We want to offer small parcel depots and web shops something they can order from our catalogue and set up themselves: a tilt-tray sorting robot. It drives on a raised table, stops beside a tote and tips one parcel into it. Totes stand on both sides of the lanes. A parcel weighs up to 5 kg, and a 250 x 200 mm box must lie flat on the tray. Soft bags stick, so the tray has to reach at least 60 degrees, with its lip at least 50 mm past the robot's side, and be level again within 2 seconds.

Lanes are tight: it must turn round inside a 550 mm circle and stand no taller than 225 mm with the tray level. One person lifts it off the table, so 12 kg at most. It should do 2.5 m/s, pick up speed at 2 m/s2 with a full load, and cross 2 mm steps between table panels. The tables have 13.56 MHz radio tags and magnetic markers in the lane. Power is 24 V; reckon with 20 W on average for four hours, then back to work within 15 minutes from our dock, which gives 27 V at up to 24 A. Some halls are unheated and some are hot: -20 to 55 °C. If it loses radio contact or power, it must brake by itself.

We'll make 2,500 a year. It's a mid-priced product: people buy them by the dozen, so cost counts, but a dead robot blocks a lane. We're a small automation maker with a hand-assembly crew and no welders, and our tooling budget covers plain two-part moulds without sliding cores.

**Design reasoning**

**Getting the parcel past the side**

The hardest demand is the lip: 50 mm outside the body at a steep angle, from a robot under 225 mm tall. A tray hinged along its middle would serve both rows of totes. But a tray about 384 wide, even with its lip 86 mm above the axis, reaches only 192 x cos 60 + 86 x sin 60 = 170 mm out at 60 degrees, and the body's side is at 195. So the tray tips over one side only, the right, and the robot turns round for the other row.

That puts the axis near the right wall, and its height matters. Right under the tray's floor, at y = -161, it would need no arm slots in the deck, but at 70 degrees the lip would end less than 5 mm past the body's side. I lower the axis to 77 mm above the table. The lip then stands 86 above it and swings out to 57 mm past the side, 77 above the table. The price is two slots in the deck, 13 x 212, for two cranked arms.

A centred 5 kg parcel asks 49 N x 0.161 m = 7.9 Nm; the tray, its plate and the arms add about 1.5. At the far edge of the tray's floor the parcel asks 49 x 0.303 = 14.8, so 16.3 Nm in all. The drive is rated at 12 Nm and limited to a 20 Nm peak, so a far parcel must start more gently. An 80 W motor of 0.19 Nm at 4,000 rpm, a 25:1 gearbox and a 4:1 gear pair give 240 degrees a second; I use 200.

In line with the axis this motor doesn't fit. The tilt shaft ends at x = 123.5, the gearmotor is 116 long, and the body at that y ends at 185. It lies alongside, further inboard, with an 18-tooth pinion on a sector of a 72-tooth wheel, module 1.5. The peak tooth force is 20 / 0.054 = 370 N; over 9.5 mm of face, with a form factor of 0.31, the pinion's teeth see 84 MPa. One die-cast bracket holds both bearings and the gearmotor, so a single set-up fixes the gears' distance.

The arms are 8 mm steel S700MC, laser-cut. They lie at x = 56 and 119, so a parcel at x = 0 loads the rear one with 49 x 119 / 63 = 93 N and lifts the front one. With that parcel at the tray's far floor edge, the rear arm's inner screw carries 93 x 206 / 86 = 223 N. Its 75 mm lever to the end of the elbow's fillet gives 16.7 Nm on an 8 x 8 section, or 196 MPa. In the rear far corner of the floor the parcel puts 49 x 240 / 63 = 187 N on that arm and 187 x 191 / 86 = 415 N on the screw, which makes 365 MPa. Plain S355 yields at 355; S700MC yields at 700, but costs more and is harder to tap. The rear arm is also screwed to the sector, so most of the torque bypasses its key. Both arms stand ahead of the tray's middle, clear of the wheel well, so an aluminium plate carries their support back past the middle.

The tray is a 3 mm ABS dish. Steel bushes lead the screw force through the plastic into the plate. Level, it rests on four rubber posts, so no brake has to hold it there.

**Keeping the drive wheels on the table**

Steered wheels would need extra drives to turn in so small a circle. Two driven wheels on the middle axle do it with none, so the body's ends are arcs of 245 mm radius about that axle. The two gearmotors lie in line across the body, 16 mm apart.

At 2 m/s2 the loaded robot needs 15 kg x 2 = 30 N, or 0.54 Nm at each 72 mm wheel, against 0.9 rated. The 5:1 gearbox gives 800 rpm, which is 3.0 m/s. The wheel shaft runs in two 6000 bearings behind an Oldham coupling, so the gearbox carries no wheel load. With the parcel at the lip, the combined weight acts 49 x 252 / 147 = 84 mm right of centre, inside the diamond of wheels and casters. The right wheel takes at most about 107 N. At 27 mm overhang that bends the 10 mm shaft to 29 MPa.

With two rigid casters, a 2 mm step under the front one would lift the drive wheels about 1 mm off the table. So the rear caster sits on a sprung lever, pivoted low at z = 32. The spring's 23 N becomes 12 N at the caster going forward and 15 N in reverse. The upward travel at the wheel is at least 2.7 mm.

The battery stands ahead of the axle, opposite the tilt drive, to hold the nose down. I estimate the centre of mass 36 mm ahead and 60 up. That gives 98 x 0.036 + 12 x 0.182 = 5.7 Nm, against 10 x 2 x 0.06 + 5 x 2 x 0.2 = 3.2 Nm when accelerating with a parcel 200 mm up.

**A floor the sensors can see through**

A folded metal body would screen the radio. At 2,500 a year two moulded PC-ABS shells pay for their tools, and they bring screw bosses, wheel wells and slots with them. They part at z = 68 and need no slides; only the main switch's hole, across the pull, is drilled.

Plastic alone won't hold drives in line, so everything heavy sits on a 3 mm aluminium plate, and each drive's bracket stands on two dowels. Aluminium leaves the markers' field alone, but a closed ring of it would detune the tag reader. A 3 mm slit therefore runs from the reader's window to the plate's edge. I estimate about 30 MPa beside it in hard braking, still to be tested.

**Charging and stopping**

Four hours at 20 W is 80 Wh. A 24 V, 4.4 Ah pack holds 106. Charging it from the dock at 24 A is more than five times its capacity per hour, so I choose lithium titanate. Two plated brass strips in the rear wall meet the dock.

Each motor has its own servo board. At rest, a relay lays the drives' supply on a 1.1 ohm resistor, so lost radio, a watchdog fault or a dead battery all brake the motors. The boards' logic has a separate supply and keeps its counts through a stop.

**Building and reaching it**

The drives and tilt unit are built on the bench and screwed to the plate from below. Casters follow, then the plate goes into the lower shell. Wheels, contacts, boards, battery and harness go in from outside or above. The cover drops over the arms; plate and tray come last. Holes in the belly reach the drives' screws later. The cover's three leads lie in loops, so it lifts clear. No lead crosses the tilt joint.

**What holds and what is still open**

Some changes that I call for below are still missing from the model that follows: a brake on the tilt motor, without which it can't be released, brush seals for the deck slots, a stiffer caster spring and, unless the clamp proves enough, a longer key in a thicker front arm hub.

- 5 kg: for a single lift, met by calculation at the middle of the tray's length, out to the far floor edge, with 16.3 of 20 Nm and 196 of 700 MPa. In the rear far corner the rear arm sees 365 MPa, but by the same sum the front one is lifted with 138 N x 0.288 m = 40 Nm. Its 8 mm key alone would see about 550 MPa, so the clamp's share or a thicker hub with a longer key has to be worked out, and so has the fatigue of both arms' laser-cut edges; the whole tray is to be tested there with a small, dense parcel.
- 250 x 200 box flat: met, the floor is 338 x 284 and still over 240 wide at the box's ends.
- Angle and lip: met, 70 degrees and 57 mm against 60 and 50.
- Level again in 2 s: 0.7 s of travel plus ramps; to be tested with sticky bags.
- Totes on both sides: met by turning round.
- Turning circle: met, about 491 mm over the rear switch. Height: met, 200 mm.
- 12 kg: estimated at 10, to be weighed.
- Speed and acceleration: met by calculation, 3.0 m/s and 0.54 of 0.9 Nm.
- 2 mm steps: the travel suffices, with 2.3 mm needed of 3.4 going forward and 2 of 2.7 in reverse; to be tested loaded and empty.
- Four hours: met by calculation, 5.3 h at 20 W; to be tested in the cold.
- Recharge: 11 minutes from empty at a full 24 A; the taper is to be tested.
- Tags and markers: to be tested through the belly, the markers also with the steel caster lever above their sensor.
- -20 to 55 °C: to be tested.
- Braking by itself: built in for the wheels, missed for the tray. From 3 m/s I expect up to about 2 m, to be tested.
- Two-part moulds, no welding: met. Cost: not costed, to be done before the moulds are ordered.
- Set up by the buyer: not shown; the instructions have to be written and tried on a newcomer.

Without power a half-raised tray sinks, slowed only by friction and the resistor, and can crush the fingers of someone freeing a parcel. The tilt motor must get a spring-applied brake that holds more than 16.3 / 100 = 0.16 Nm; its room, current and price have to be worked out.

Two weak spots stay open. About 120 mm of each deck slot lets in dust and needs a brush seal. At full acceleration, a parcel more than about 50 mm behind the middle lifts the front caster until the rear lever meets its buffer; a stiffer caster spring has to be worked out against that.

design.py (build123d, millimetres) builds the pieces and their assembly, and ends with product, the parts list, where each made piece names the folder of its shop programs. Its other words: bodies: what moves as one, the first standing still; joins: how the copies of a body hold; joints: a tree, each at 0 in the pose drawn; stops: copies that meet at the end of a range; couples: gears, screws, belts and cables; rolls: how it runs on the floor; springs: their two ends; cables: drawn only; order: each copy with the way it comes from, and how far; show: about six seconds of the product at work; along: threaded on before the wire is fixed; carries: the load of its use; yearly: how many are made in a year; spec: the ratings, loads, sizes and flows of such a product; drives: what moves each axis; tools: tool points with their payload; unit: two parts of one bought reducer or screw; tolerances: datums, sizes and fits that matter, by piece. Part 1 of 3:

FILE: design.py
"""Tilt-tray parcel sorting robot. x forward, y to the left, z up; the tray tips over the right side."""

import functools
import math

from build123d import *


# Body: a circle about the middle of the axle, with two flats
BODY_R, BODY_HALF, CORNER_R = 245, 195, 70
BELLY, SEAM, DECK = 8, 68, 129
WALL, DRAFT, SHOULDER_R, BILGE_R = 2.8, 2, 15, 7
BLEND_R = 1.5  # round the screw pockets, wheel wells and arches
LIP, LIP_H, LIP_PLAY = 1.2, 3, 0.2
RIB, RIB_DRAFT, DECK_RIB_H, FLOOR_RIB_H = 1.6, 0.7, 8, 3
POCKET_W, POCKET_FLOOR, POCKET_INSET, SHELL_SLOT = 14, 3, 9, (6.2, 5)
END_POCKET = (193, 136)
SIDE_POCKETS = [(65, 1), (-65, 1), (-65, -1), (131, -1)]  # x and side
WELL_HALF, WELL_Y, ARCH_H, AXLE_NOTCH = 42, 168.5, 13, 18
ACCESS_D = 9  # under each screw that holds a drive
INSERT_HOLE, INSERT_L, INSERT_HEAD = 5.6, 6, (8, 1)  # headed M4 inserts: what is screwed down bears on the brass, and can't draw it out
SLOT_W, SLOT_FROM, SLOT_TO = 13, -174, 38
TROUGH_FROM, TROUGH_DEPTH = -54, 5
GATE_D, GATE_RING, GATE_RING_DEPTH = 8, 14, 0.5
LIGHT_X, LIGHT_PITCH, LENS_D, PIPE_D = 203, 26, 12, 5
BUTTON_X, BUTTON_D = 218, 6
SWITCH_Z, SWITCH_D = 96, 12
WINDOW_HALF, WINDOW_FROM, WINDOW_TO = 39, 57, 81

# Rest posts
POST_X, POST_Y, POST_H, POST_FOOT_D, POST_TOP_D = 190, 63, 16, 17, 11
POST_STEP_H, POST_STEP_D = 11.5, 15.5
POST_EARS, POST_EAR_D, POST_EAR_T = 30, 9, 2.5
POST_SHOULDER, POST_THREAD = (4, 2), 3.5  # the screws seat on their inserts, and squeeze the ears by a fifth

# Tray, as it lies level
TRAY_Z, TRAY_T, TRAY_LIP_R, TRAY_KNEE = 140, 3, 6, 0.45
TRAY_PAD, TRAY_PAD_D, TRAY_LAND = 1, 20, 1.6
BUSH_FLANGE = (15, 1.5)
BUSH_D, BUSH_PLAY = 10, 0.7
# A quarter of the dish from the end to the side: where the floor ends (x, y), and the rim (x, y, z)
TRAY_ROWS = [(169, 0, 240, 0, 198), (167, 30, 238, 32, 194), (163, 59, 226, 66, 184), (149, 97, 196, 121, 170),
             (121, 127, 150, 171, 165), (78, 141, 95, 191, 163), (39, 142, 47, 192, 163), (0, 142, 0, 192, 163)]
TRAY_RIBS, TRAY_RIB_PITCH, TRAY_RIB_FROM, TRAY_RIB_W, TRAY_RIB_H = 5, 56, -128, 12, 2
ARM_X, TRAY_SCREW_Y = (56, 119), (-64, 22)
TRAY_SKIRT = 8
PLATE_T, PLATE_FROM, PLATE_EDGE, PLATE_R = 3, -33, 13, 8
PLATE_PLAY, PLATE_DOWEL_Y, PLATE_SLOT = 0.4, 8, 2  # in the tray's skirt; the front arm's holes are this much longer than wide

PIVOT_Y, PIVOT_Z = -161, 77
TILT, TILT_MOST, TILT_STOP = 32, 70, 72
ARM_T, ARM_RISE, ARM_W, ARM_ELBOW_R = 8, 7, 17, 16
ARM_POST, ARM_POST_W = 81, 15
ARM_HUB_R, ARM_TOP_W, ARM_TIP, ARM_SCREW_DEPTH = 12.5, 8, 193, 9
ARM_EAR, ARM_SLIT, PINCH_AT, PINCH_THREAD = 17, 1.5, 11, (22, 24.5)  # a screw draws the slit eye shut on shaft and key: tapped, drilled
ARM_LUG, SECTOR_SCREWS = (4, 16, 31), [(23, -13), (13, -23)]  # the sector drives the rear arm through its lug: from, to, down

# Tilt drive, along x from the back of its bracket
TILT_X, TILT_WALL, TILT_PAD, TILT_BARREL, TILT_BARREL_D = 73, 4, 6, 40, 37
TILT_BEARING = (12, 28, 8)  # 6001
TILT_BEARING_Z, TILT_SPACER, TILT_COLLAR_D, TILT_SHAFT_OVER = (2, 28.5), 5.5, 15, 0.5
TILT_FOOT, TILT_FOOT_SCREWS, TILT_DOWELS = (-20, 87), [(x, z) for x in (-9, 78) for z in (13, 32)], [(19, 32), (62, 32)]
MODULE, SECTOR_TEETH, PINION_TEETH, BACKLASH = 1.5, 72, 18, 0.08  # open gears, greased
SECTOR_PLATE, SECTOR_T = 10, 9.5  # as cut; as ground, since it sets the arms' distance
SECTOR_HUB_R, SECTOR_FROM, SECTOR_TO = 14, -21, -3  # the last two: its first and last tooth, counted from the keyway
PINION_W, PINION_OVER, PINION_BORE, PINION_LEAD, PINION_WAY = 12, 1, 10, 0.4, -24
BUFFER_AT, BUFFER_D, BUFFER_BORE, BUFFER_L = 28, 12, 5.5, 11  # the tube is stretched over its pin
BUFFER_PIN, BUFFER_PIN_L, BUFFER_LUG = 6, 24, 13
HOME_AT, HOME_WAY, HOME_GAP, HOME_BOSS = 40, -104, 1.5, 8

# Wheels
WHEEL_R, TYRE_W, WHEEL_Y = 36, 22, 182
HUB_R, HUB_RIM, HUB_DISH = 25, 2.5, 2.5
HUB_SINK, HUB_WEB, HUB_RECESS_R, RIDGE_R, RIDGE_W = 3, 11, 21, 30, 13
BLOCKS, GROOVE_W, GROOVE_DEPTH, GROOVE_SIDE, TYRE_EDGE_R = 30, 2, 1.6, 4.5, 3

# Wheel drive, outward from the gearmotor's flange
DRIVE_Y, DRIVE_L, DRIVE_BARREL_D, DRIVE_FLANGE_T, DRIVE_FOOT_HALF = 108, 53, 34, 6, 36
WHEEL_BEARING = (10, 26, 8)  # 6000
WHEEL_BEARING_Z, WHEEL_COLLAR_D, WHEEL_SPACER_D = (28, 43), 13, 14
COUPLING_Z, COUPLING_D, COUPLING_L, STUB_D, STUB_L, STUB_FLAT = 3, 20, 23, 8, 8, 3
SET_SCREW_Z, SET_SCREW_L, SET_ACCESS_D = (7, 22), 6, 5  # one in each hub of the coupling, on the flat; the outer one is reached through the barrel
DRIVE_FOOT_SCREWS, DRIVE_DOWELS = [(x, z) for x in (-28, 28) for z in (16, 44)], [(-28, 30), (28, 30)]
FOOT_T, DOWEL, CAST_STOCK, CAST_DRAFT, CAST_FILLET = 5.7, 4, 0.4, 1, 1
CIRCLIP_T, CIRCLIP_GROOVE = 1.2, {26: 27.2, 28: 29.4}  # DIN 472
KEY_DEPTH = {3: (1.8, 1.4), 4: (2.5, 1.8)}  # DIN 6885: in the shaft, in the hub
END_THREAD, END_WASHER_D, END_WASHER_T = (10, 12.5), 16, 4  # M4 in each shaft's end: tapped, drilled; a washer that spans the hub's bore
SLIP, GRIP = 0.02, 0.02  # a keyed hub's play, off the shaft; by how much a keyseat or a dowel's hole is tight

# Gearmotors: 42 square flange, pilot 26, four M3 on a circle of 50
FLANGE, FLANGE_T, PILOT_D, BOLT_CIRCLE = 42, 5, 26, 50
MOTOR_D, MOTOR_L, ENCODER_D, ENCODER_L = 40, 54, 30, 14
WHEEL_GEARBOX_L, WHEEL_RATIO, TILT_GEARBOX_L, TILT_RATIO = 32, 5, 48, 25

# Chassis
CHASSIS_Z, CHASSIS_T, CHASSIS_R, CHASSIS_HALF = 17, 3, 220, 176
CHASSIS_BOSSES = [(197, 62), (197, -62), (-197, 62), (-197, -62), (140, 158), (150, -146), (-150, -146), (-150, 146), (38, 0), (-40, 0)]
CLINCH_HOLE = {3: 4.2, 4: 5.4}
DOWEL_HOLE, DOWEL_SLOT, DOWEL_LEAD = 4.05, 1.5, 0.4  # of each bracket's two dowels, one stands in a hole and one in a slot so much longer

# Casters and the sprung lever of the rear one
CASTER_X, CASTER_HOLE, CASTER_H, CASTER_R, CASTER_W, CASTER_TRAIL, CASTER_STEM = 170, 68, 46, 16, 13, 12, 8
SHEET_T, BEND_R = 2, 2
BRIDGE_W, BRIDGE_HALF, BRIDGE_FOOT, BRIDGE_SCREWS = 30, 36, 22, (16, 100)
LEVER_X, LEVER_Z = -60, 32  # a long lever with a low pin: the caster's load hardly changes as it swivels or meets an edge
LEVER_HALF, LEVER_EAR, LEVER_NOSE, LEVER_KNEE, LEVER_CHEEK = 22, 8, 126, 26, 12
LEVER_PIN, LEVER_BRACKET_W, LEVER_SCREW_PITCH, LEVER_CORNER, LEVER_LEAD = 6, 26, 24, 6, 0.4
LEVER_BUSH, LEVER_BUSH_OVER, LEVER_FLANGE, LEVER_PLAY = (8, 4), 0.06, (12, 1), 0.4  # the bushes come so much larger than their holes
SPRING_AT, SPRING_D, SPRING_WIRE, SPRING_COILS, SPRING_FREE, SPRING_L = 65, 16, 1.4, 6, 33, 22  # 23 N: 12 N at the caster, 15 N in reverse
SPRING_POST_D, SPRING_NECK_D, LEVER_BUMP, LEVER_DROOP = 12, 7, 2, 2.5
LEVER_BUFFER_BORE = 6.5  # the tube is stretched over the post's neck

# Battery, floor sensors and charging contacts
BATTERY_AT, BATTERY = (96, 100), (115, 100, 80)  # ahead of the axle, so that its weight holds the front caster down
STRAP_T, STRAP_W, STRAP_FOOT, STRAP_LIP, STRAP_LIP_W, STRAP_PLAY, STRAP_SCREW_PITCH = 2.5, 50, 20, 24, 24, 0.5, 30
PAD, PAD_SQUEEZED = (44, 80, 10), 6.8
SENSOR_Z, SENSOR_EAR_T = 12, 3
READER_X, READER, READER_SCREW_PITCH, READER_WINDOW = 90, (60, 40, 13), 76, (66, 56)
# A slit from the window to the chassis' edge, between battery and caster bridge: nothing spans it, so no closed ring of metal lies round the reader's coil
READER_SLIT, READER_SLIT_PATH = 3, [(117, 20), (152, 55), (170, 155)]
MARKER_X, MARKER, MARKER_SCREW_PITCH, MARKER_WINDOW = -95, (16, 80, 12), 30, (19, 84)  # a row of Hall elements across the lane
STRIP_L, STRIP_W, STRIP_T, STRIP_PITCH, STRIP_LEG = 66, 6.3, 0.8, 11, 19  # the legs are DIN 46244 tabs, 6.3 x 0.8
ANCHOR_D, ANCHOR_AT, ANCHOR_RIB = 2.5, 5.5, 3.2  # a rib of the carrier is moulded through a hole in each leg, and holds it against the receptacle's push
CARRIER_X, CARRIER_Z, CARRIER_HALF, CARRIER_WALL, CARRIER_NOSE = -235, 54, 52, 2.5, 6.5
CARRIER_BOSSES = [(-224, 45), (-224, -45)]

# Boards: outline, screw pattern, and each socket's kind, poles, place and turn
BOARD_T = 1.6
SERVO, SERVO_SCREWS = (90, 56), (82, 48)
SERVO_SOCKETS = {"J1": ("VH", 2, -29, 21, 0), "J2": ("VH", 3, 5, 22, 0), "J3": ("XH", 8, -22, -23, 0), "J4": ("PH", 5, 24, -23, 0)}
CONTROLLER, CONTROLLER_SCREWS = (96, 56), (88, 48)
CONTROLLER_SOCKETS = {"J1": ("XH", 9, -43, 0, 90), "J2": ("PH", 5, -28, 23, 0), "J3": ("PH", 5, -30, -23, 0), "J4": ("PH", 5, -14, -23, 0),
                      "J5": ("XH", 5, 10, -23, 0), "J6": ("XH", 3, 27, -23, 0), "J7": ("XH", 6, 43, -6, 90), "J8": ("XH", 4, -14, 23, 0)}
RADIO_AT = (16, 19)
POWER, POWER_SCREWS = (140, 72), (110, 62)
POWER_SOCKETS = {"J1": ("XT60", 2, -22, 29, 0), "J2": ("XT60", 2, -42, 29, 0), "J3": ("VH", 2, 64, 20, 90), "J4": ("VH", 2, 64, 8, 90),
                 "J5": ("VH", 2, 64, -4, 90), "J6": ("XH", 9, 34, -31, 0), "J7": ("XH", 2, -43, -31, 0)}
PANEL, PANEL_X, PANEL_Z, PANEL_BOSSES = (40, 72), 206, 112, [(215, 18), (215, -18)]
PANEL_SOCKET = ("XH", 6, -14, 0, 90)
SOCKET = {"PH": (2, 1.9, 4.5, 8), "XH": (2.5, 2.4, 5.8, 10), "VH": (3.96, 0, 8.5, 16.5), "XT60": (7.2, 1.1, 8.1, 24)}  # pitch, length beyond the poles, width, height with the plug
PIN_HOLE = {"VH": 1.7, "XT60": 4.5}
LOW_STANDOFF, HIGH_STANDOFF = 12, 25
SERVO_AT = [(-100, 134, 180, LOW_STANDOFF), (-100, -134, 180, LOW_STANDOFF), (90, -38, 180, HIGH_STANDOFF)]  # left, right, tilt: x, y, turn, height
CONTROLLER_AT, POWER_AT = (-100, 74, 0, LOW_STANDOFF), (-100, -67, 0, LOW_STANDOFF)
ANTENNA_AT, ANTENNA = (-172, 95), (14, 45, 0.6)
SADDLE_Z, SADDLES = 68, [(22, 0, 0), (-22, 0, 0), (148, -68, 90), (172, 76, 90), (-178, -98, 0), (-172, 76, 0)]  # x, y, turn

SLOPE = math.tan(math.radians(DRAFT))
BASE = (Align.CENTER, Align.CENTER, Align.MIN)
HANG = (Align.CENTER, Align.CENTER, Align.MAX)
CORNERS = [(1, 1), (1, -1), (-1, 1), (-1, -1)]
POSTS = [(i * POST_X, j * POST_Y) for i, j in CORNERS]
POST_SCREWS = [(x + i * POST_EARS / 2, y) for x, y in POSTS for i in (-1, 1)]
LIGHTS = [(LIGHT_X, k * LIGHT_PITCH) for k in (-1, 0, 1)]
TRAY_SCREWS = [(x, y) for x in ARM_X for y in TRAY_SCREW_Y]
CHASSIS_TOP = CHASSIS_Z + CHASSIS_T
PLATE_Z = TRAY_Z - TRAY_PAD - PLATE_T
TOOTH = 360 / SECTOR_TEETH
GEAR_RATIO = SECTOR_TEETH // PINION_TEETH
# Screw pockets: x, y and the way in which each opens
POCKETS = [(i * END_POCKET[0], j * END_POCKET[1], math.degrees(math.atan2(j * END_POCKET[1], i * END_POCKET[0]))) for i, j in CORNERS]
POCKETS += [(x, side * (BODY_HALF - POCKET_INSET), side * 90) for x, side in SIDE_POCKETS]


# Shapes that several pieces share

def polar(r, angle):
    return r * math.cos(math.radians(angle)), r * math.sin(math.radians(angle))


def grid(across, along, x=0, y=0):
    return [(x + i * across / 2, y + j * along / 2) for i, j in CORNERS]


def rounded(width, height, radius):
    """A rectangle with round corners; with the radius at half its width, a slot."""
    with BuildSketch(mode=Mode.PRIVATE) as face:
        if 2 * radius < min(width, height):
            RectangleRounded(width, height, radius)
        else:
            SlotOverall(max(width, height), min(width, height), 90 * (height > width))
    return face.sketch


def drafted(face, z, height, taper):
    """The face, laid at z, drawn up (or down, if the height is negative), narrowing by the taper."""
    face = face.faces()[0]
    if taper < 0:
        wide = face.outer_wire().offset_2d(abs(height) * math.tan(math.radians(-taper)), Kind.INTERSECTION)
        return drafted(Face(wide), z + height, -height, -taper)
    solid = Solid.extrude_taper(face if face.normal_at().Z > 0 else -face, (0, 0, abs(height)), taper)
    return Pos(0, 0, z) * (solid if height > 0 else solid.mirror(Plane.XY))


def peg(x, y, z, d, height, taper=1.0):
    """A drafted round boss or core pin of diameter d at z."""
    plane = Plane((x, y, z), x_dir=(1, 0, 0), z_dir=(0, 0, math.copysign(1, height)))
    return Solid.make_cone(d / 2, d / 2 - abs(height) * math.tan(math.radians(taper)), abs(height), plane)


def rib(a, b, z, height, root=RIB, taper=RIB_DRAFT):
    """A drafted rib from a to b, with its root at z."""
    run = Vector(*b) - Vector(*a)
    place = Location((Vector(*a) + run / 2), math.degrees(math.atan2(run.Y, run.X)))
    return drafted(place * Face.make_rect(run.length, root), z, height, taper)


def inside_corners(part):
    """The edges at which two faces meet in a hollow corner."""
    corners = []
    for edge in part.edges():
        normals = [face.normal_at(edge @ 0.5) for face in part.faces() if edge in face.edges()]
        if len(normals) == 2 and normals[0].dot(normals[1]) < 0.95 and part.is_inside(edge @ 0.5 + (normals[0] - normals[1]) * 0.1):
            corners.append(edge)
    return corners


def plan(inset=0.0):
    """The body's outline at the seam."""
    with BuildSketch(mode=Mode.PRIVATE) as outline:
        with Locations(Rot(0, 0, 90)):
            Circle(BODY_R - inset)
        Rectangle(3 * BODY_R, 2 * (BODY_HALF - inset), mode=Mode.INTERSECT)
        fillet(outline.vertices(), CORNER_R - inset)
    return outline.sketch


@functools.cache
def hull(side, inset=0.0):
    """The body above (1) or below (-1) the seam, so far inside its skin."""
    height, edge = (DECK - SEAM, SHOULDER_R) if side > 0 else (SEAM - BELLY, BILGE_R)
    solid = drafted(plan(inset), SEAM, side * (height - inset), DRAFT)
    return solid.fillet(edge - inset, solid.faces().sort_by(Axis.Z)[-1 if side > 0 else 0].edges())


def pocket(x, y, way, grow=0.0):
    """A screw pocket in the upper shell, open to the outside; grown, it is the wall round it."""
    floor = SEAM + (0 if grow else POCKET_FLOOR)
    face = Location((x, y, 0), way) * Pos(15, 0) * rounded(30 + POCKET_W + 2 * grow, POCKET_W + 2 * grow, POCKET_W / 2 + grow)
    return drafted(face, floor, DECK + 1 - floor, -1)


def well(side, grow=0.0, height=BELLY - 1 - SEAM, taper=-DRAFT):
    """A wheel well, from the seam; grown, it is the wall round it."""
    face = Pos(0, side * (WELL_Y + 25)) * rounded(2 * (WELL_HALF + grow), 50 + 2 * grow, 4 + grow)
    return drafted(face, SEAM, height, taper)


@functools.cache
def skin(side):
    """The body above the seam with its screw pockets, or below it with its wheel wells; their edges are blended."""
    hollows = [pocket(*p) for p in POCKETS] if side > 0 else [well(1), well(-1)]
    body = (hull(side) - hollows).solid()
    rims = [edge for edge in body.edges() if hull(side).shell().distance_to(edge @ 0.5) < 0.01 and any(hollow.distance_to(edge @ 0.5) < 0.01 for hollow in hollows)]
    return body.fillet(BLEND_R, [edge for edge in rims if abs((edge @ 0.5).Z - SEAM) > POCKET_FLOOR + 0.01])


def window(z):
    """The notch for the contact carrier, from the seam to z."""
    return drafted(Pos(-BODY_R, 0) * Face.make_rect(30, 2 * WINDOW_HALF + 1), SEAM, z - SEAM, 3)


def lip(play=0.0):
    """The lower shell's lip, in lengths between pockets, wells and window; with play, the upper shell's rebate."""
    ring = drafted(plan(WALL - LIP - play), SEAM, LIP_H + play, DRAFT) - drafted(plan(WALL + 5 * play), SEAM, LIP_H + 1, -0.5)
    gaps = [Pos(x, y, SEAM) * Solid.make_cylinder(POCKET_W - 2 * play, 5) for x, y, _ in POCKETS]
    half = WELL_HALF + 6 - 2 * play
    gaps += [Solid.make_box(2 * half, 3 * BODY_R, 5, Plane((-half, -1.5 * BODY_R, SEAM))), Solid.make_box(30, 2 * half, 5, Plane((-BODY_R - 5, -half, SEAM)))]
    return ring.cut(*gaps)


# Shells

SWITCH_PLANE = Plane((-BODY_R + (SWITCH_Z - SEAM) * SLOPE, 0, SWITCH_Z), x_dir=(0, 1, 0), z_dir=(-1, 0, SLOPE))


@functools.cache
def deck_openings():
    """What is sunk into the upper shell from above."""
    cuts = []
    for x, y, _ in POCKETS:  # the screws' slots point at the gate, along the shrinkage
        cuts.append(drafted(Location((x, y, 0), math.degrees(math.atan2(y, x))) * rounded(*SHELL_SLOT, SHELL_SLOT[1] / 2), SEAM, POCKET_FLOOR + 1, -1))
    for x in ARM_X:
        slot = Pos(x, (SLOT_FROM + SLOT_TO) / 2) * rounded(SLOT_W, SLOT_TO - SLOT_FROM, SLOT_W / 2)
        cuts.append(drafted(slot, DECK, -TROUGH_DEPTH, 3))
    cuts += [peg(x, y, DECK, 4, -5.5, 0.1) for x, y in POST_SCREWS]
    cuts += [Pos(x, y, DECK - WALL) * Solid.make_cylinder(PIPE_D / 2, WALL) for x, y in LIGHTS]
    cuts.append(Pos(BUTTON_X, 0, DECK - WALL) * Solid.make_cylinder(BUTTON_D / 2 + 0.5, WALL))
    cuts.append(peg(0, 0, DECK, GATE_RING, -GATE_RING_DEPTH, 45) - peg(0, 0, DECK, GATE_D, -1, -45))
    return cuts


@functools.cache
def make_upper_shell(drilled=True):
    under = DECK - WALL
    with BuildPart() as inside:
        add([pocket(*p, grow=2.2) for p in POCKETS])
        add([well(side, 1.7, DECK - SEAM, -0.55) - well(side, 0, DECK - SEAM, 0.55) for side in (1, -1)])
        for x in ARM_X:  # troughs
            face = Pos(x, (TROUGH_FROM + SLOT_TO + 2) / 2) * rounded(SLOT_W + 4, SLOT_TO + 2 - TROUGH_FROM, 3)
            add(drafted(face, under + 0.5, WALL - TROUGH_DEPTH - 2.5, 3))
        add([peg(x, y, under + 0.5, 8, -5.2) for x, y in POST_SCREWS])
        add([peg(x, y, under + 0.5, 8, PANEL_Z + BOARD_T - under - 0.5) for x, y in PANEL_BOSSES])
        ribs = [((x, -150), (x, 150)) for x in (-130, -70, 25, 88, 150)]
        ribs += [((-173, POST_Y), (173, POST_Y)), ((-173, -POST_Y), (25, -POST_Y)), ((-160, 120), (160, 120)), ((-160, -120), (25, -120))]
        add([rib(a, b, under + 0.5, -DECK_RIB_H) for a, b in ribs])
    with BuildPart() as shell:
        add(skin(1))
        add(hull(1, WALL) - inside.part, mode=Mode.SUBTRACT)
        add(lip(LIP_PLAY), mode=Mode.SUBTRACT)
        add(deck_openings(), mode=Mode.SUBTRACT)
        with BuildSketch(Plane.XZ.offset(WELL_Y + 8), Plane.XZ.offset(-BODY_HALF - 1)):  # wheel arches
            with Locations((0, SEAM)):
                Ellipse(WELL_HALF - 0.5, ARCH_H)
        extrude(amount=BODY_HALF - WELL_Y - 7, mode=Mode.SUBTRACT)
        arches = [edge for edge in shell.edges(Select.LAST) if abs((edge @ 0.5).Y) > BODY_HALF - 1 and SEAM + 1 < (edge @ 0.5).Z < SEAM + ARCH_H + 1]
        fillet(arches, BLEND_R)
        add(window(WINDOW_TO), mode=Mode.SUBTRACT)
        add([peg(x, y, PANEL_Z + BOARD_T, 4, under - PANEL_Z - BOARD_T, 0.5) for x, y in PANEL_BOSSES], mode=Mode.SUBTRACT)
        if drilled:
            with Locations(SWITCH_PLANE):
                Cylinder(SWITCH_D / 2 + 0.1, 4 * WALL, mode=Mode.SUBTRACT)
    return shell.part


LOWER_BOSSES = [(x, y, SEAM) for x, y, _ in POCKETS] + [(x, y, CARRIER_Z) for x, y in CARRIER_BOSSES]


@functools.cache
def belly_openings():
    """What is sunk into the lower shell from below: the ways to the drives' screws, caster holes and the cores of the tall bosses."""
    cuts = [peg(x, y, BELLY, ACCESS_D, WALL) for x, y in FOOT_SCREWS]
    cuts += [peg(i * CASTER_X, 0, BELLY - 1, CASTER_HOLE + 1, CHASSIS_Z - BELLY, 3) for i in (1, -1)]
    cuts += [peg(x, y, top - 11, 6.4, BELLY + 10 - top, -0.6) for x, y, top in LOWER_BOSSES]
    return cuts


@functools.cache
def make_lower_shell():
    floor = BELLY + WALL
    with BuildPart() as inside:
        add([well(side, WALL - 0.3) for side in (1, -1)])
        add([peg(x, y, top, 10.6, BELLY - top, -0.6) for x, y, top in LOWER_BOSSES])
        add([rib((x, y), Vector(x, y) + Vector(*polar(12, way)), SEAM, BELLY - SEAM, 2, -0.55) for x, y, way in POCKETS])
        add([rib((x, y), (-BODY_R, y), CARRIER_Z, BELLY - CARRIER_Z, 2, -0.55) for x, y in CARRIER_BOSSES])  # take the dock's push into the wall
        add([peg(x, y, floor - 0.5, 11, CHASSIS_Z - floor + 0.5) for x, y in CHASSIS_BOSSES])
        add([peg(i * CASTER_X, 0, floor - 0.5, CASTER_HOLE + 5, CHASSIS_Z - floor - 0.5, 3) for i in (1, -1)])
        ribs = [((-BODY_R, y), (BODY_R, y)) for y in (-52, 52, -112, 112)] + [((x, -BODY_HALF), (x, BODY_HALF)) for x in (-112, -62, 53, 126)]
        add([rib(a, b, floor - 0.5, FLOOR_RIB_H + 0.5) for a, b in ribs])
    with BuildPart() as shell:
        add(skin(-1))
        add(hull(-1, WALL) - inside.part, mode=Mode.SUBTRACT)
        add(lip())
        add(belly_openings(), mode=Mode.SUBTRACT)
        add(window(WINDOW_FROM), mode=Mode.SUBTRACT)
        with BuildSketch(Plane.XZ.offset(WELL_Y - 8), Plane.XZ.offset(-WELL_Y - 2)):  # notches for the axles
            with Locations((0, WHEEL_R)):
                Circle(AXLE_NOTCH / 2)
                Trapezoid(AXLE_NOTCH + 2, SEAM - WHEEL_R, math.degrees(math.atan(SEAM - WHEEL_R)), rotation=180, align=(Align.CENTER, Align.MAX))
        extrude(amount=10, mode=Mode.SUBTRACT)
        for x, y, top, depth in [(*boss, 8.5) for boss in LOWER_BOSSES] + [(*boss, CHASSIS_Z, 7) for boss in CHASSIS_BOSSES]:  # the inserts' seats
            add([peg(x, y, top, INSERT_HOLE, -depth, 0.1), peg(x, y, top, INSERT_HEAD[0] + 0.2, -INSERT_HEAD[1])], mode=Mode.SUBTRACT)
    return shell.part


# Tray

def dish_section(row, side):
    """Points on the top (1) or the underside (-1), from the floor's edge up the wall and over the rolled rim."""
    foot, rim = Vector(row[0], row[1], TRAY_Z + TRAY_T / 2), Vector(*row[2:])
    out, high, half = Vector(rim.X - foot.X, rim.Y - foot.Y), rim.Z - foot.Z, TRAY_T / 2
    knee = TRAY_KNEE * out.length
    steep = math.atan2(high, out.length - knee - 4)
    roll = (out.length - half, high - TRAY_LIP_R)
    top = (roll[0] - TRAY_LIP_R * math.sin(steep), roll[1] + TRAY_LIP_R * math.cos(steep))
    line = [(2 * t * (1 - t) * knee + t * t * top[0], t * t * top[1], math.atan2(t * top[1], (1 - t) * knee + t * (top[0] - knee))) for t in (0, 0.2, 0.4, 0.6, 0.8, 1)]
    line += [(roll[0] - TRAY_LIP_R * math.sin(a), roll[1] + TRAY_LIP_R * math.cos(a), a) for a in (steep / 2, 0)]
    points = [(s - side * half * math.sin(a), z + side * half * math.cos(a)) for s, z, a in line]
    points += [(roll[0] + polar(half, a)[0], high + side * polar(half, a)[1]) for a in (60, 30, 0)]
    return [foot + out.normalized() * s + Vector(0, 0, z) for s, z in points]


@functools.cache
def dish_rings(side):
    """Closed curves round the dish, from the floor's edge to the rim's outer line."""
    half = TRAY_ROWS + [(-a, b, -x, y, z) for a, b, x, y, z in TRAY_ROWS[-2::-1]]
    rows = half + [(a, -b, x, -y, z) for a, b, x, y, z in half[-2:0:-1]]
    steps = [0.0]
    for a, b in zip(rows, rows[1:] + rows[:1]):
        steps.append(steps[-1] + math.dist(a[2:4], b[2:4]))
    return [Wire([Edge.make_spline(list(ring), periodic=True, parameters=steps)]) for ring in zip(*(dish_section(row, side) for row in rows))]


@functools.cache
def dish_skin(side):
    """The faces of the tray's top or underside: floor, wall, roll and edge."""
    rings = dish_rings(side)
    return [Face(rings[0]), *(face for span in (rings[:6], rings[5:8], rings[7:]) for face in Shell.make_loft(span).faces())]


def tray_rib(x):
    """A shallow rib that grows from the floor up the discharge side."""
    top = Shell(dish_skin(1))
    rim = max(at.Y for at, _ in top.find_intersection_points(Axis((x, 0, TRAY_ROWS[-1][4] + 1), (0, -1, 0))) if at.Y < 0)
    sections = []
    for f in (0, 0.25, 0.5, 0.75, 0.93, 1):
        y = TRAY_RIB_FROM + f * (rim - TRAY_RIB_FROM)
        at, normal = top.find_intersection_points(Axis((x, y, 0), (0, 0, 1)))[0]
        high, wide = (TRAY_RIB_H * f if 0 < f < 1 else -0.3) + 1.2, TRAY_RIB_W * (0.3 + 0.45 * f)
        up = normal * math.copysign(1, normal.Z)
        across = Vector(up.Z, 0, -up.X).normalized()
        a, b = at - up * 1.2 - across * wide, at - up * 1.2 + across * wide
        sections.append(Wire([Edge.make_three_point_arc(a, (a + b) / 2 + up * high, b), Edge.make_line(b, a)]))
    return Solid.make_loft(sections)


def plate_outline(grow=0.0):
    (near, far), edge = TRAY_SCREW_Y, PLATE_EDGE + grow
    return Pos((PLATE_FROM + ARM_X[1]) / 2, (near + far) / 2) * rounded(ARM_X[1] - PLATE_FROM + 2 * edge, far - near + 2 * edge, PLATE_R + grow)


@functools.cache
def tray_features():
    """Ribs on top. Underneath: their grooves, pads, a skirt round the plate and lands for the rest posts. Seats for the screws' bushes."""
    ribs = [tray_rib((k - (TRAY_RIBS - 1) / 2) * TRAY_RIB_PITCH) for k in range(TRAY_RIBS)]
    pad = lambda x, y, d: peg(x, y, TRAY_Z - TRAY_PAD, d, TRAY_PAD + 0.5, -30)
    pads = [pad(x, y, TRAY_PAD_D) for x, y in TRAY_SCREWS]
    pads += [pad(*xy, TRAY_LAND) for y in TRAY_SCREW_Y for xy in grid(8, 8, PLATE_FROM, y)]
    skirt = lambda grow, taper: drafted(plate_outline(grow), TRAY_Z + 0.5, -TRAY_SKIRT - 0.5, taper)
    notches = [drafted(Pos(x, TRAY_SCREW_Y[0] - PLATE_EDGE) * Face.make_rect(ARM_T + 4, 10), TRAY_Z, -TRAY_SKIRT, -3) for x in ARM_X]
    pads.append(skirt(PLATE_PLAY + 2, 1.5) - skirt(PLATE_PLAY, -1.5) - notches)
    middle = Shell.make_loft([Pos(0, 0, TRAY_T / 2) * ring for ring in dish_rings(-1)[:6]])
    for x, y in POSTS:
        for j in (-2, 2):
            land = drafted(Pos(x - math.copysign(3, x), y + j) * rounded(12, TRAY_LAND, TRAY_LAND / 2), DECK + POST_H, 12, -1)
            pads.append(min(land.split(middle.faces()[0], Keep.ALL), key=lambda part: part.center().Z))
    top = TRAY_Z + TRAY_T
    seat = lambda x, y, d, z: peg(x, y, z, d + 2 * BUSH_PLAY, top - z, -1)
    holes = [seat(x, y, BUSH_FLANGE[0], top - BUSH_FLANGE[1]) + seat(x, y, BUSH_D, TRAY_Z - TRAY_PAD) for x, y in TRAY_SCREWS]
    return ribs, [Pos(0, 0, -TRAY_T - 0.4) * one for one in ribs], pads, holes


@functools.cache
def make_tray():
    ribs, grooves, pads, holes = tray_features()
    with BuildPart() as tray:
        add(Solid(Shell(dish_skin(1) + dish_skin(-1))).fix())
        add(ribs + pads)
        add(grooves + holes, mode=Mode.SUBTRACT)
    return tray.part


def make_tray_plate():
    """Spreads the load between the arms and toward the tray's middle. It hangs on a dowel in each arm, and its edge locates the tray."""
    width, y = TRAY_SCREW_Y[1] - TRAY_SCREW_Y[0], sum(TRAY_SCREW_Y) / 2
    with BuildPart() as plate:
        with BuildSketch():
            add(plate_outline())
            with Locations((sum(ARM_X) / 2, y), (12, y)):
                RectangleRounded(ARM_X[1] - ARM_X[0] - 2 * PLATE_EDGE, width - 3 * PLATE_EDGE, PLATE_R, mode=Mode.SUBTRACT)
            for at, d in (*((y, 5.5) for y in TRAY_SCREW_Y), (PLATE_DOWEL_Y, DOWEL + 0.2)):
                with Locations((ARM_X[0], at)):
                    Circle(d / 2, mode=Mode.SUBTRACT)
                with Locations((ARM_X[1], at)):
                    SlotCenterToCenter(PLATE_SLOT, d, mode=Mode.SUBTRACT)
        extrude(amount=PLATE_T)
    return plate.part


def tray_bush_outline():
    """From the bore over the barrel and the flange to the screw's countersink (ISO 10642 M5)."""
    bore, barrel, flange, head, top, edge = 2.75, BUSH_D / 2, BUSH_FLANGE[0] / 2, 5.6, TRAY_PAD + TRAY_T, 0.3
    under = top - BUSH_FLANGE[1]
    return [(bore, 0), (barrel - edge, 0), (barrel, edge), (barrel, under), (flange, under), (flange, top - edge), (flange - edge, top), (head, top), (bore, top - head + bore)]


def make_tray_bush():
    """Leads the screw's force past the plastic into the plate."""
    return turned(tray_bush_outline())


def make_rest_post():
    with BuildPart() as post:
        with BuildSketch():
            SlotCenterToCenter(POST_EARS, POST_EAR_D)
        extrude(amount=POST_EAR_T)
        Cone(POST_FOOT_D / 2, POST_STEP_D / 2, POST_STEP_H, align=BASE)
        fillet(post.edges().sort_by(Axis.Z)[-1], 1.5)
        Cone(POST_TOP_D / 2 + 1, POST_TOP_D / 2, POST_H, align=BASE)
        fillet(post.edges().sort_by(Axis.Z)[-1], 1.5)
        Cone(3.5, 2, POST_H - 6, align=BASE, mode=Mode.SUBTRACT)
        with GridLocations(POST_EARS, 0, 2, 1):
            Hole(POST_SHOULDER[0] / 2 + 0.1)
    return post.part


# Turned and keyed pieces: the axis is z, keyways and flats face +x

def turned(outline):
    """A body turned about z from its half outline (r, z)."""
    with BuildPart(mode=Mode.PRIVATE) as body:
        with BuildSketch(Plane.XZ):
            Polygon(*outline, align=None)
        revolve(axis=Axis.Z)
    return body.part


def ring(bore, d, z0, z1, edge=0.0):
    """The half outline of a ring with its edges broken."""
    a, b = bore / 2, d / 2
    if not edge:
        return [(a, z0), (b, z0), (b, z1), (a, z1)]
    return [(a, z0 + edge), (a + edge, z0), (b - edge, z0), (b, z0 + edge), (b, z1 - edge), (b - edge, z1), (a + edge, z1), (a, z1 - edge)]


def keyway(bore, key):
    """A hub's keyway, right through."""
    return Solid.make_box(bore / 2 + KEY_DEPTH[key][1], key, 100, Plane((0, -key / 2, -50)))


def keyseat(d, key, z, length, tight=GRIP):
    """A shaft's keyseat about z, with round ends."""
    seat = Plane((d / 2 - KEY_DEPTH[key][0], 0, z), x_dir=(0, 0, 1), z_dir=(1, 0, 0)) * rounded(length, key - tight, key / 2)
    return Solid.extrude(seat.face(), (key, 0, 0))


def tapped(d, thread, drilled):
    """A blind tapped hole down from z = 0, over its drill's point."""
    core = (d - {4: 0.7, 5: 0.8}[d]) / 2
    return turned([(0, 0), (d / 2, 0), (d / 2, -thread), (core, -thread), (core, -drilled), (0, -drilled - 0.6 * core)])


def spur_teeth(teeth, first, last):
    """The edges of involute teeth at 20 degrees, from the gap before the first to the gap after the last; tooth 0 lies on +x."""
    pitch = MODULE * teeth / 2
    base, tip, root = pitch * math.cos(math.radians(20)), pitch + MODULE, pitch - 1.25 * MODULE
    involute = lambda r: math.sqrt(max((r / base) ** 2 - 1, 0)) - math.acos(min(base / r, 1))
    half = lambda r: math.degrees((math.pi * MODULE / 2 - BACKLASH) / (2 * pitch) + involute(pitch) - involute(r))
    low, step, edges = root + 0.3 * MODULE, 360 / teeth, []
    radii = [low + (tip - low) * f for f in (0, 0.2, 0.4, 0.6, 0.8, 1)]
    foot = half(low) + math.degrees(0.3 * MODULE / root)
    for k in range(first, last + 1):
        for side in (-1, 1):
            at = lambda r, angle: Vector(*polar(r, k * step + side * angle))
            edges += [Edge.make_line(at(root, step / 2), at(root, foot)), Edge.make_tangent_arc(at(root, foot), at(root, foot) - at(root, step / 2), at(low, half(low))),
                      Edge.make_spline([at(r, half(r)) for r in radii])]
        edges.append(Edge.make_three_point_arc(*(polar(tip, k * step + a) for a in (-half(tip), 0, half(tip)))))
    return edges


# Tilt axis: x across the robot, y up, z forward

PINION_AT = polar(MODULE * (SECTOR_TEETH + PINION_TEETH) / 2, PINION_WAY)
SECTOR_EDGES = ((SECTOR_FROM - 0.5) * TOOTH, (SECTOR_TO + 0.5) * TOOTH)
BUFFER_WAY = SECTOR_EDGES[1] + TILT_STOP + math.degrees(math.asin(BUFFER_D / 2 / BUFFER_AT))
BUFFER_XY = polar(BUFFER_AT, BUFFER_WAY)
HOME_XY = polar(HOME_AT, HOME_WAY)
FLANGE_SCREWS = [polar(BOLT_CIRCLE / 2, 45 + 90 * k) for k in range(4)]
ARM_Z = [x - ARM_T / 2 - TILT_X for x in ARM_X]
SECTOR_Z = ARM_Z[0] + ARM_T
TILT_SEAT = CHASSIS_TOP - PIVOT_Z
TILT_ENDS = (ARM_Z[0] - TILT_SHAFT_OVER, ARM_Z[1] + ARM_T + TILT_SHAFT_OVER)
TILT_KEYS = [((a + b) / 2, b - a) for a, b in ((TILT_ENDS[0], SECTOR_Z + SECTOR_T), (ARM_Z[1], ARM_Z[1] + ARM_T))]  # middle and length
ARM_TOP = PLATE_Z - PIVOT_Z
PINCH = Plane((-ARM_HUB_R, -PINCH_AT, ARM_T / 2), x_dir=(0, 1, 0), z_dir=(-1, 0, 0)).location  # the pinch screw's seat on an arm
TILT_KEYSEATS = [(z, length + 5) for z, length in TILT_KEYS]  # open at the shaft's ends: square-ended keys bear over their whole length


def arm_outline():
    rise, outer, (heel, toe, low) = math.tan(math.radians(ARM_RISE)), ARM_POST + ARM_POST_W, ARM_LUG
    with BuildSketch(mode=Mode.PRIVATE) as outline:
        Polygon((0, -ARM_W / 2), (outer, outer * rise - ARM_W / 2), (outer, ARM_TOP - ARM_TOP_W), (ARM_TIP, ARM_TOP - ARM_TOP_W), (ARM_TIP, ARM_TOP),
                (ARM_POST, ARM_TOP), (ARM_POST, ARM_POST * rise + ARM_W / 2), (0, ARM_W / 2), align=None)
        fillet(outline.vertices().sort_by_distance((outer, 0))[0], ARM_ELBOW_R)
        fillet(outline.vertices().sort_by_distance((outer, ARM_TOP - ARM_TOP_W))[0], 12)
        Circle(ARM_HUB_R)
        Polygon((-ARM_HUB_R, 0), (-ARM_HUB_R, -ARM_EAR), (heel, -ARM_EAR), (heel, -low), (toe, -low), (toe + low, 0), align=None)
        fillet([v for v in outline.vertices() if 0 < v.X < toe + low or round(v.X, 3) in (ARM_POST, ARM_TIP)], 3)
        fillet(outline.vertices().sort_by_distance((-ARM_HUB_R, -ARM_EAR))[0], 2)
    return outline.sketch


def make_arm():
    top = Plane((-PIVOT_Y, ARM_TOP, ARM_T / 2), x_dir=(1, 0, 0), z_dir=(0, 1, 0))
    with BuildPart() as arm:
        extrude(arm_outline(), ARM_T, dir=(0, 0, 1))
        Hole(TILT_BEARING[0] / 2)
        add(keyway(TILT_BEARING[0], 4), mode=Mode.SUBTRACT)
        with Locations(SECTOR_SCREWS):
            Hole(2.75)
        add(PINCH * tapped(4, *PINCH_THREAD), mode=Mode.SUBTRACT)
        with Locations(PINCH):
            Hole(2.25, ARM_HUB_R - ARM_SLIT / 2)
        Box(ARM_SLIT, ARM_EAR + 1, ARM_T, align=(Align.CENTER, Align.MAX, Align.MIN), mode=Mode.SUBTRACT)
        add(top * Pos(TRAY_SCREW_Y[0], 0) * tapped(5, ARM_SCREW_DEPTH - 2, ARM_SCREW_DEPTH), mode=Mode.SUBTRACT)
        for y, d in ((TRAY_SCREW_Y[1], 5), (PLATE_DOWEL_Y, DOWEL - GRIP)):
            with Locations(top * Pos(y, 0)):
                Hole(d / 2, ARM_TOP_W + 1)
    return arm.part


def sector_outline(teeth=True):
    """The sector, or its blank."""
    tip, root = MODULE * (SECTOR_TEETH / 2 + 1), MODULE * (SECTOR_TEETH / 2 - 1.25)
    middle, ends = sum(SECTOR_EDGES) / 2, [polar(root if teeth else tip, a) for a in SECTOR_EDGES]
    with BuildSketch(mode=Mode.PRIVATE) as outline:
        with BuildLine():
            add(spur_teeth(SECTOR_TEETH, SECTOR_FROM, SECTOR_TO)) if teeth else ThreePointArc(ends[0], polar(tip, middle), ends[1])
            Polyline(ends[0], (0, 0), ends[1])
        make_face()
        Circle(SECTOR_HUB_R)
        fillet([v for a in SECTOR_EDGES for v in outline.vertices().sort_by_distance(polar(SECTOR_HUB_R, a))[:1]], 5)
    return outline.sketch


def make_sector_gear():
    with BuildPart() as gear:
        extrude(sector_outline(), SECTOR_T, dir=(0, 0, 1))
        Hole(TILT_BEARING[0] / 2)
        add(keyway(TILT_BEARING[0], 4), mode=Mode.SUBTRACT)
        with Locations(SECTOR_SCREWS):
            Hole(2.5)
    return gear.part


def make_pinion():
    with BuildPart() as gear:
        with BuildSketch():
            make_face(spur_teeth(PINION_TEETH, 0, PINION_TEETH - 1))
        extrude(amount=PINION_W, dir=(0, 0, 1))
        add(turned(ring(PINION_BORE, 2 * PINION_TEETH * MODULE, 0, PINION_W, PINION_LEAD)), mode=Mode.INTERSECT)
        add(keyway(PINION_BORE, 3), mode=Mode.SUBTRACT)
    return gear.part


def tilt_shaft_outline():
    r, collar = TILT_BEARING[0] / 2, TILT_COLLAR_D / 2
    start, end = TILT_ENDS
    a, b = TILT_BEARING_Z[0] + TILT_BEARING[2], TILT_BEARING_Z[1]
    hub, lead = r - SLIP / 2, 0.5
    return [(0, start), (hub - lead, start), (hub, start + lead), (hub, TILT_BEARING_Z[0]), (r, TILT_BEARING_Z[0]), (r, a), (collar, a), (collar, b), (r, b),
            (r, b + TILT_BEARING[2]), (hub, b + TILT_BEARING[2]), (hub, end - lead), (hub - lead, end), (0, end)]


def make_tilt_shaft():
    with BuildPart() as shaft:
        add(turned(tilt_shaft_outline()))
        add([keyseat(TILT_BEARING[0], 4, z, length) for z, length in TILT_KEYSEATS], mode=Mode.SUBTRACT)
    return shaft.part


TILT_SPACER_RING = ring(TILT_BEARING[0] + 0.1, TILT_BEARING[0] + 4, 0, TILT_SPACER, 0.3)


def make_tilt_spacer():
    return turned(TILT_SPACER_RING)


END_WASHER_RING = ring(4.3, END_WASHER_D, 0, END_WASHER_T, 0.3)


def make_end_washer():
    return turned(END_WASHER_RING)


def make_stop_buffer():
    return turned(ring(BUFFER_BORE, BUFFER_D, 0, BUFFER_L))


@functools.cache
def tilt_casting():
    """The tilt bracket as it leaves the die: a wall with the bearing barrel, the gearmotor's pad, the stop's lug, the switch's boss, a foot and two ribs."""
    left, right = TILT_FOOT
    under = TILT_SEAT - CAST_STOCK - TILT_BARREL * math.tan(math.radians(CAST_DRAFT))
    top, core = PINION_AT[1] + FLANGE / 2 + 4, TILT_BEARING[1] - 2 * CAST_STOCK
    with BuildSketch(mode=Mode.PRIVATE) as wall:
        Polygon((left, under), (right, under), (right, top), (PINION_AT[0] - 18, top), (BUFFER_XY[0] + 5, BUFFER_XY[1] + 9), (BUFFER_XY[0] - 6, BUFFER_XY[1] + 9), (left - 2, 10), (left - 2, -10), (left, -20), align=None)
        fillet([v for v in wall.vertices() if v.Y > under + 1], 7)
    foot = Pos((left + right) / 2, (under + TILT_SEAT + FOOT_T) / 2) * Face.make_rect(right - left, TILT_SEAT + FOOT_T - under)
    with BuildPart(mode=Mode.PRIVATE) as casting:
        add(drafted(wall.sketch, 0, TILT_WALL, CAST_DRAFT))
        add(drafted(foot, 0, TILT_BARREL, CAST_DRAFT))
        add(peg(0, 0, 0, TILT_BARREL_D, TILT_BARREL, CAST_DRAFT))
        add([rib((x, TILT_SEAT + 3), (x, y), 0, high, root, taper) for x, y, high, root, taper in ((7, -14, TILT_BARREL - 4, 5.5, 1.7), (30, -12, 20, 4.5, 2.5))])
        add(drafted(Pos(*PINION_AT) * rounded(FLANGE + 1, FLANGE + 1, 3), 0, TILT_PAD + CAST_STOCK, 3))
        add([peg(*BUFFER_XY, 0, 13, BUFFER_LUG, 2), rib((0, 0), BUFFER_XY, 0, BUFFER_LUG - 1.5, 4.5, 2.5)])
        add(peg(*HOME_XY, 0, 15, HOME_BOSS, 3))
        fillet(inside_corners(casting.part), CAST_FILLET)
        add(peg(0, 0, TILT_BARREL, core, TILT_BEARING_Z[0] + CAST_STOCK - TILT_BARREL, CAST_DRAFT), mode=Mode.SUBTRACT)
        add(peg(*BUFFER_XY, BUFFER_LUG, BUFFER_PIN - 1, -BUFFER_LUG, 2), mode=Mode.SUBTRACT)
        add(peg(0, 0, TILT_WALL, TILT_BEARING[1] - 4, -TILT_WALL, 3), mode=Mode.SUBTRACT)
        add(peg(*PINION_AT, TILT_PAD + CAST_STOCK, PILOT_D - 2 * CAST_STOCK, -TILT_PAD - CAST_STOCK, 3), mode=Mode.SUBTRACT)
    return casting.part

def bearing_bore(d, floor, mouth, groove):
    """A bore from its mouth down to a shoulder, with a lead-in and the groove of a circlip."""
    r, clip = d / 2, CIRCLIP_GROOVE[d] / 2
    way = math.copysign(1, mouth - floor)
    far = groove + way * (CIRCLIP_T + 0.1)
    return turned([(0, floor), (r, floor), (r, groove), (clip, groove), (clip, far), (r, far), (r, mouth - way * 0.5), (r + 1.5, mouth + way), (0, mouth + way)])


def foot_holes(seat, screws, dowels):
    """Tapped holes M4 and reamed dowel holes through a bracket's foot."""
    return [Solid.make_cylinder(d / 2, FOOT_T + 3, Plane((x, seat - 2, z), z_dir=(0, 1, 0))) for d, spots in ((4, screws), (DOWEL - GRIP, dowels)) for x, z in spots]


TILT_GROOVE_Z = TILT_BEARING_Z[1] + TILT_BEARING[2] + 0.1


def make_tilt_bracket():
    with BuildPart() as bracket:
        add(tilt_casting())
        with Locations((0, TILT_SEAT, 0)):
            Box(400, 10, 200, align=(Align.CENTER, Align.MAX, Align.CENTER), mode=Mode.SUBTRACT)
        add(bearing_bore(TILT_BEARING[1], TILT_BEARING_Z[0], TILT_BARREL, TILT_GROOVE_Z), mode=Mode.SUBTRACT)
        with Locations((*PINION_AT, TILT_PAD)):
            Box(FLANGE + 1, FLANGE + 1, 1, align=BASE, mode=Mode.SUBTRACT)
            CounterSinkHole(PILOT_D / 2, PILOT_D / 2 + 0.5, counter_sink_angle=90)
            with Locations(FLANGE_SCREWS):
                Hole(1.5)
        with Locations(BUFFER_XY):
            Hole((BUFFER_PIN - GRIP) / 2)
        with Locations(HOME_XY):
            Hole(4)
        add(foot_holes(TILT_SEAT, TILT_FOOT_SCREWS, TILT_DOWELS), mode=Mode.SUBTRACT)
    return bracket.part


# Wheel drive: z outward along the axle, y up

DRIVE_SEAT = CHASSIS_TOP - WHEEL_R
DRIVE_GROOVE_Z = WHEEL_BEARING_Z[0] - 0.1
HUB_Z = WHEEL_Y - DRIVE_Y
HUB_FACE = TYRE_W / 2 - HUB_DISH
HUB_SEAT = HUB_FACE - HUB_SINK
SPACER_Z = WHEEL_BEARING_Z[1] + WHEEL_BEARING[2]
WHEEL_KEY = (HUB_Z + HUB_SEAT - HUB_WEB / 2 - 0.5, 8)  # middle and length


@functools.cache
def drive_casting():
    """The drive bracket as it leaves the die: flange, barrel and foot."""
    under = DRIVE_SEAT - CAST_STOCK - DRIVE_L * math.tan(math.radians(CAST_DRAFT))
    foot = Pos(0, (under + DRIVE_SEAT + FOOT_T) / 2) * rounded(2 * DRIVE_FOOT_HALF, DRIVE_SEAT + FOOT_T - under, 1.2)
    with BuildPart(mode=Mode.PRIVATE) as casting:
        add(drafted(rounded(FLANGE + 1, FLANGE + 1, 3), -CAST_STOCK, DRIVE_FLANGE_T + CAST_STOCK, 2))
        add(drafted(foot, -CAST_STOCK, DRIVE_L + CAST_STOCK, CAST_DRAFT))
        add(peg(0, 0, -CAST_STOCK, DRIVE_BARREL_D, DRIVE_L + CAST_STOCK, CAST_DRAFT))
        fillet(inside_corners(casting.part), CAST_FILLET)
        add(peg(0, 0, -CAST_STOCK, WHEEL_BEARING[1] - 2 * CAST_STOCK, SPACER_Z, CAST_DRAFT), mode=Mode.SUBTRACT)
        add(peg(0, 0, SPACER_Z - 1, WHEEL_BEARING[1] - 4, DRIVE_L - SPACER_Z + 1, 3), mode=Mode.SUBTRACT)
    return casting.part


def make_drive_bracket():
    with BuildPart() as bracket:
        add(drive_casting())
        Box(100, 100, 1, align=HANG, mode=Mode.SUBTRACT)
        with Locations((0, DRIVE_SEAT, DRIVE_FLANGE_T)):
            Box(100, 10, DRIVE_L, align=(Align.CENTER, Align.MAX, Align.MIN), mode=Mode.SUBTRACT)
        add(bearing_bore(WHEEL_BEARING[1], SPACER_Z, 0, DRIVE_GROOVE_Z), mode=Mode.SUBTRACT)
        with Locations(FLANGE_SCREWS):
            Hole(1.5, DRIVE_FLANGE_T + 1)
        with Locations(Plane.YZ * Pos(0, SET_SCREW_Z[1])):
            Cylinder(SET_ACCESS_D / 2, DRIVE_BARREL_D, align=BASE, mode=Mode.SUBTRACT)
        add(foot_holes(DRIVE_SEAT, DRIVE_FOOT_SCREWS, DRIVE_DOWELS), mode=Mode.SUBTRACT)
    return bracket.part


def wheel_shaft_outline():
    r, collar, stub = WHEEL_BEARING[0] / 2, WHEEL_COLLAR_D / 2, (STUB_D - SLIP) / 2
    shoulder, end = COUPLING_Z + COUPLING_L + 0.3, HUB_Z + HUB_SEAT - 0.5
    a, b, hub, lead = WHEEL_BEARING_Z[0] + WHEEL_BEARING[2], WHEEL_BEARING_Z[1], r - SLIP / 2, 0.5
    return [(0, shoulder - STUB_L), (stub - lead, shoulder - STUB_L), (stub, shoulder - STUB_L + lead), (stub, shoulder), (r - lead, shoulder), (r, shoulder + lead),
            (r, a), (collar, a), (collar, b), (r, b), (r, SPACER_Z), (hub, SPACER_Z), (hub, end - lead), (hub - lead, end), (0, end)]


def make_wheel_shaft():
    outline = wheel_shaft_outline()
    with BuildPart() as shaft:
        add(turned(outline))
        with Locations((STUB_FLAT, 0, outline[0][1])):
            Box(STUB_D, STUB_D, STUB_L, align=(Align.MIN, Align.CENTER, Align.MIN), mode=Mode.SUBTRACT)
        add(keyseat(WHEEL_BEARING[0], 3, *WHEEL_KEY), mode=Mode.SUBTRACT)
        add(Pos(0, 0, outline[-1][1]) * tapped(4, *END_THREAD), mode=Mode.SUBTRACT)
    return shaft.part


WHEEL_SPACER_RING = ring(WHEEL_BEARING[0] + 0.1, WHEEL_SPACER_D, 0, HUB_Z + HUB_SEAT - HUB_WEB - SPACER_Z, 0.3)


def make_wheel_spacer():
    return turned(WHEEL_SPACER_RING)


def hub_outline():
    """From the outer end of the bore over the washer's seat, the dished face, the ridge under the tyre and the recess at the back."""
    r, face, back, rim, sunk = WHEEL_BEARING[0] / 2, TYRE_W / 2, HUB_SEAT - HUB_WEB, HUB_R - HUB_RIM, END_WASHER_D / 2 + 0.3
    return [(r, HUB_SEAT - 0.3), (r + 0.3, HUB_SEAT), (sunk, HUB_SEAT), (sunk, HUB_FACE), (rim - 1, face - 1), (rim, face), (HUB_R, face), (HUB_R, RIDGE_W / 2), (RIDGE_R, RIDGE_W / 2),
            (RIDGE_R, -RIDGE_W / 2), (HUB_R, -RIDGE_W / 2), (HUB_R, -face), (HUB_RECESS_R + 0.5, -face), (HUB_RECESS_R, 0.5 - face), (HUB_RECESS_R, back - 1),
            (HUB_RECESS_R - 1, back), (r + 0.5, back), (r, back + 0.5)]


def make_wheel_hub():
    with BuildPart() as hub:
        add(turned(hub_outline()))
        add(keyway(WHEEL_BEARING[0], 3), mode=Mode.SUBTRACT)
    return hub.part


def make_tyre():
    """Two staggered rows of blocks, one on each side of the mould's parting."""
    with BuildPart() as tyre:
        with BuildSketch(Plane.XZ) as section:
            with Locations(((HUB_R + WHEEL_R) / 2, 0)):
                Rectangle(WHEEL_R - HUB_R, TYRE_W)
            fillet(section.vertices().group_by(Axis.X)[-1], TYRE_EDGE_R)
            with Locations((HUB_R, 0)):
                Rectangle(2 * (RIDGE_R - HUB_R), RIDGE_W, mode=Mode.SUBTRACT)
        revolve(axis=Axis.Z)
        with BuildSketch(Plane.XZ, mode=Mode.PRIVATE) as floor:  # a groove runs over the shoulder and out in the side wall
            Polygon((WHEEL_R - GROOVE_DEPTH, 1), (WHEEL_R + 1, 1), (WHEEL_R + 1, TYRE_W / 2), (WHEEL_R - GROOVE_SIDE, TYRE_W / 2), (WHEEL_R - GROOVE_DEPTH, TYRE_W / 2 - TYRE_EDGE_R), align=None)
        groove = extrude(floor.sketch, GROOVE_W / 2, both=True, mode=Mode.PRIVATE)
        for start, row in ((180 / BLOCKS, groove), (0, Rot(180, 0, 0) * groove)):
            with PolarLocations(0, BLOCKS, start_angle=start):
                add(row, mode=Mode.SUBTRACT)
    return tyre.part


# Chassis and sheet pieces

def folded(line, t, r):
    """The section of a sheet that is bent square at each corner of its middle line."""
    points = [Vector(*p) for p in line]
    ways = [(b - a).normalized() for a, b in zip(points, points[1:])]
    normals = [Vector(-w.Y, w.X) * (t / 2) for w in ways]
    shifts = [normals[0], *(a + b for a, b in zip(normals, normals[1:])), normals[-1]]
    with BuildSketch(mode=Mode.PRIVATE) as section:
        Polygon(*(p + s for p, s in zip(points, shifts)), *(p - s for p, s in zip(points[::-1], shifts[::-1])), align=None)
        for p, s, a, b in zip(points[1:], shifts[1:], ways, ways[1:]):
            inward = s * a.cross(b).Z
            fillet(section.vertices().sort_by_distance(p - inward)[0], r + t)
            fillet(section.vertices().sort_by_distance(p + inward)[0], r)
    return section.sketch


def hat(half, high, foot, t):
    """The middle line of a hat section: half its width and its height inside."""
    y, z = half + t / 2, high + t / 2
    return [(-half - foot, t / 2), (-y, t / 2), (-y, z), (y, z), (y, t / 2), (half + foot, t / 2)]


def board_place(x, y, turn, height):
    return Pos(x, y, CHASSIS_Z + height) * Rot(0, 0, turn)


def drive_place(side):
    return Plane((0, side * DRIVE_Y, WHEEL_R), x_dir=(-side, 0, 0), z_dir=(0, side, 0)).location


def below(place, seat, spots):
    """Where the holes in a bracket's foot lie on the chassis."""
    return [tuple((place * Pos(x, seat, z)).position)[:2] for x, z in spots]


TILT_PLACE = Plane.YZ.location * Pos(PIVOT_Y, PIVOT_Z, TILT_X)
FEET = [(drive_place(side), DRIVE_SEAT, DRIVE_FOOT_SCREWS, DRIVE_DOWELS) for side in (1, -1)] + [(TILT_PLACE, TILT_SEAT, TILT_FOOT_SCREWS, TILT_DOWELS)]
FOOT_SCREWS = [xy for place, seat, screws, _ in FEET for xy in below(place, seat, screws)]
DOWEL_PAIRS = [below(place, seat, dowels) for place, seat, _, dowels in FEET]
FOOT_DOWELS = [xy for pair in DOWEL_PAIRS for xy in pair]
DOWEL_SLOTS = [Location(b, math.degrees(math.atan2(b[1] - a[1], b[0] - a[0]))) for a, b in DOWEL_PAIRS]  # each points at its hole
STRAP_HALF = BATTERY[1] / 2 + STRAP_PLAY
STRAP_HOLES = (STRAP_SCREW_PITCH, 2 * (STRAP_HALF + STRAP_FOOT - 6))
MOUNT_SCREWS = grid(*BRIDGE_SCREWS, CASTER_X) + [(LEVER_X, j * LEVER_SCREW_PITCH / 2) for j in (1, -1)]
STRAP_SCREWS = grid(*STRAP_HOLES, *BATTERY_AT)
SPRING_XY = (LEVER_X - SPRING_AT, 0)
SENSOR_SCREWS = [(x + i * pitch / 2, 0) for x, pitch in ((READER_X, READER_SCREW_PITCH), (MARKER_X, MARKER_SCREW_PITCH)) for i in (1, -1)]
BOARDS = [(at, SERVO_SCREWS) for at in SERVO_AT] + [(CONTROLLER_AT, CONTROLLER_SCREWS), (POWER_AT, POWER_SCREWS)]
STANDOFFS = [(x, y, at[3]) for at, screws in BOARDS for x, y in grid(*screws, *at[:2])]
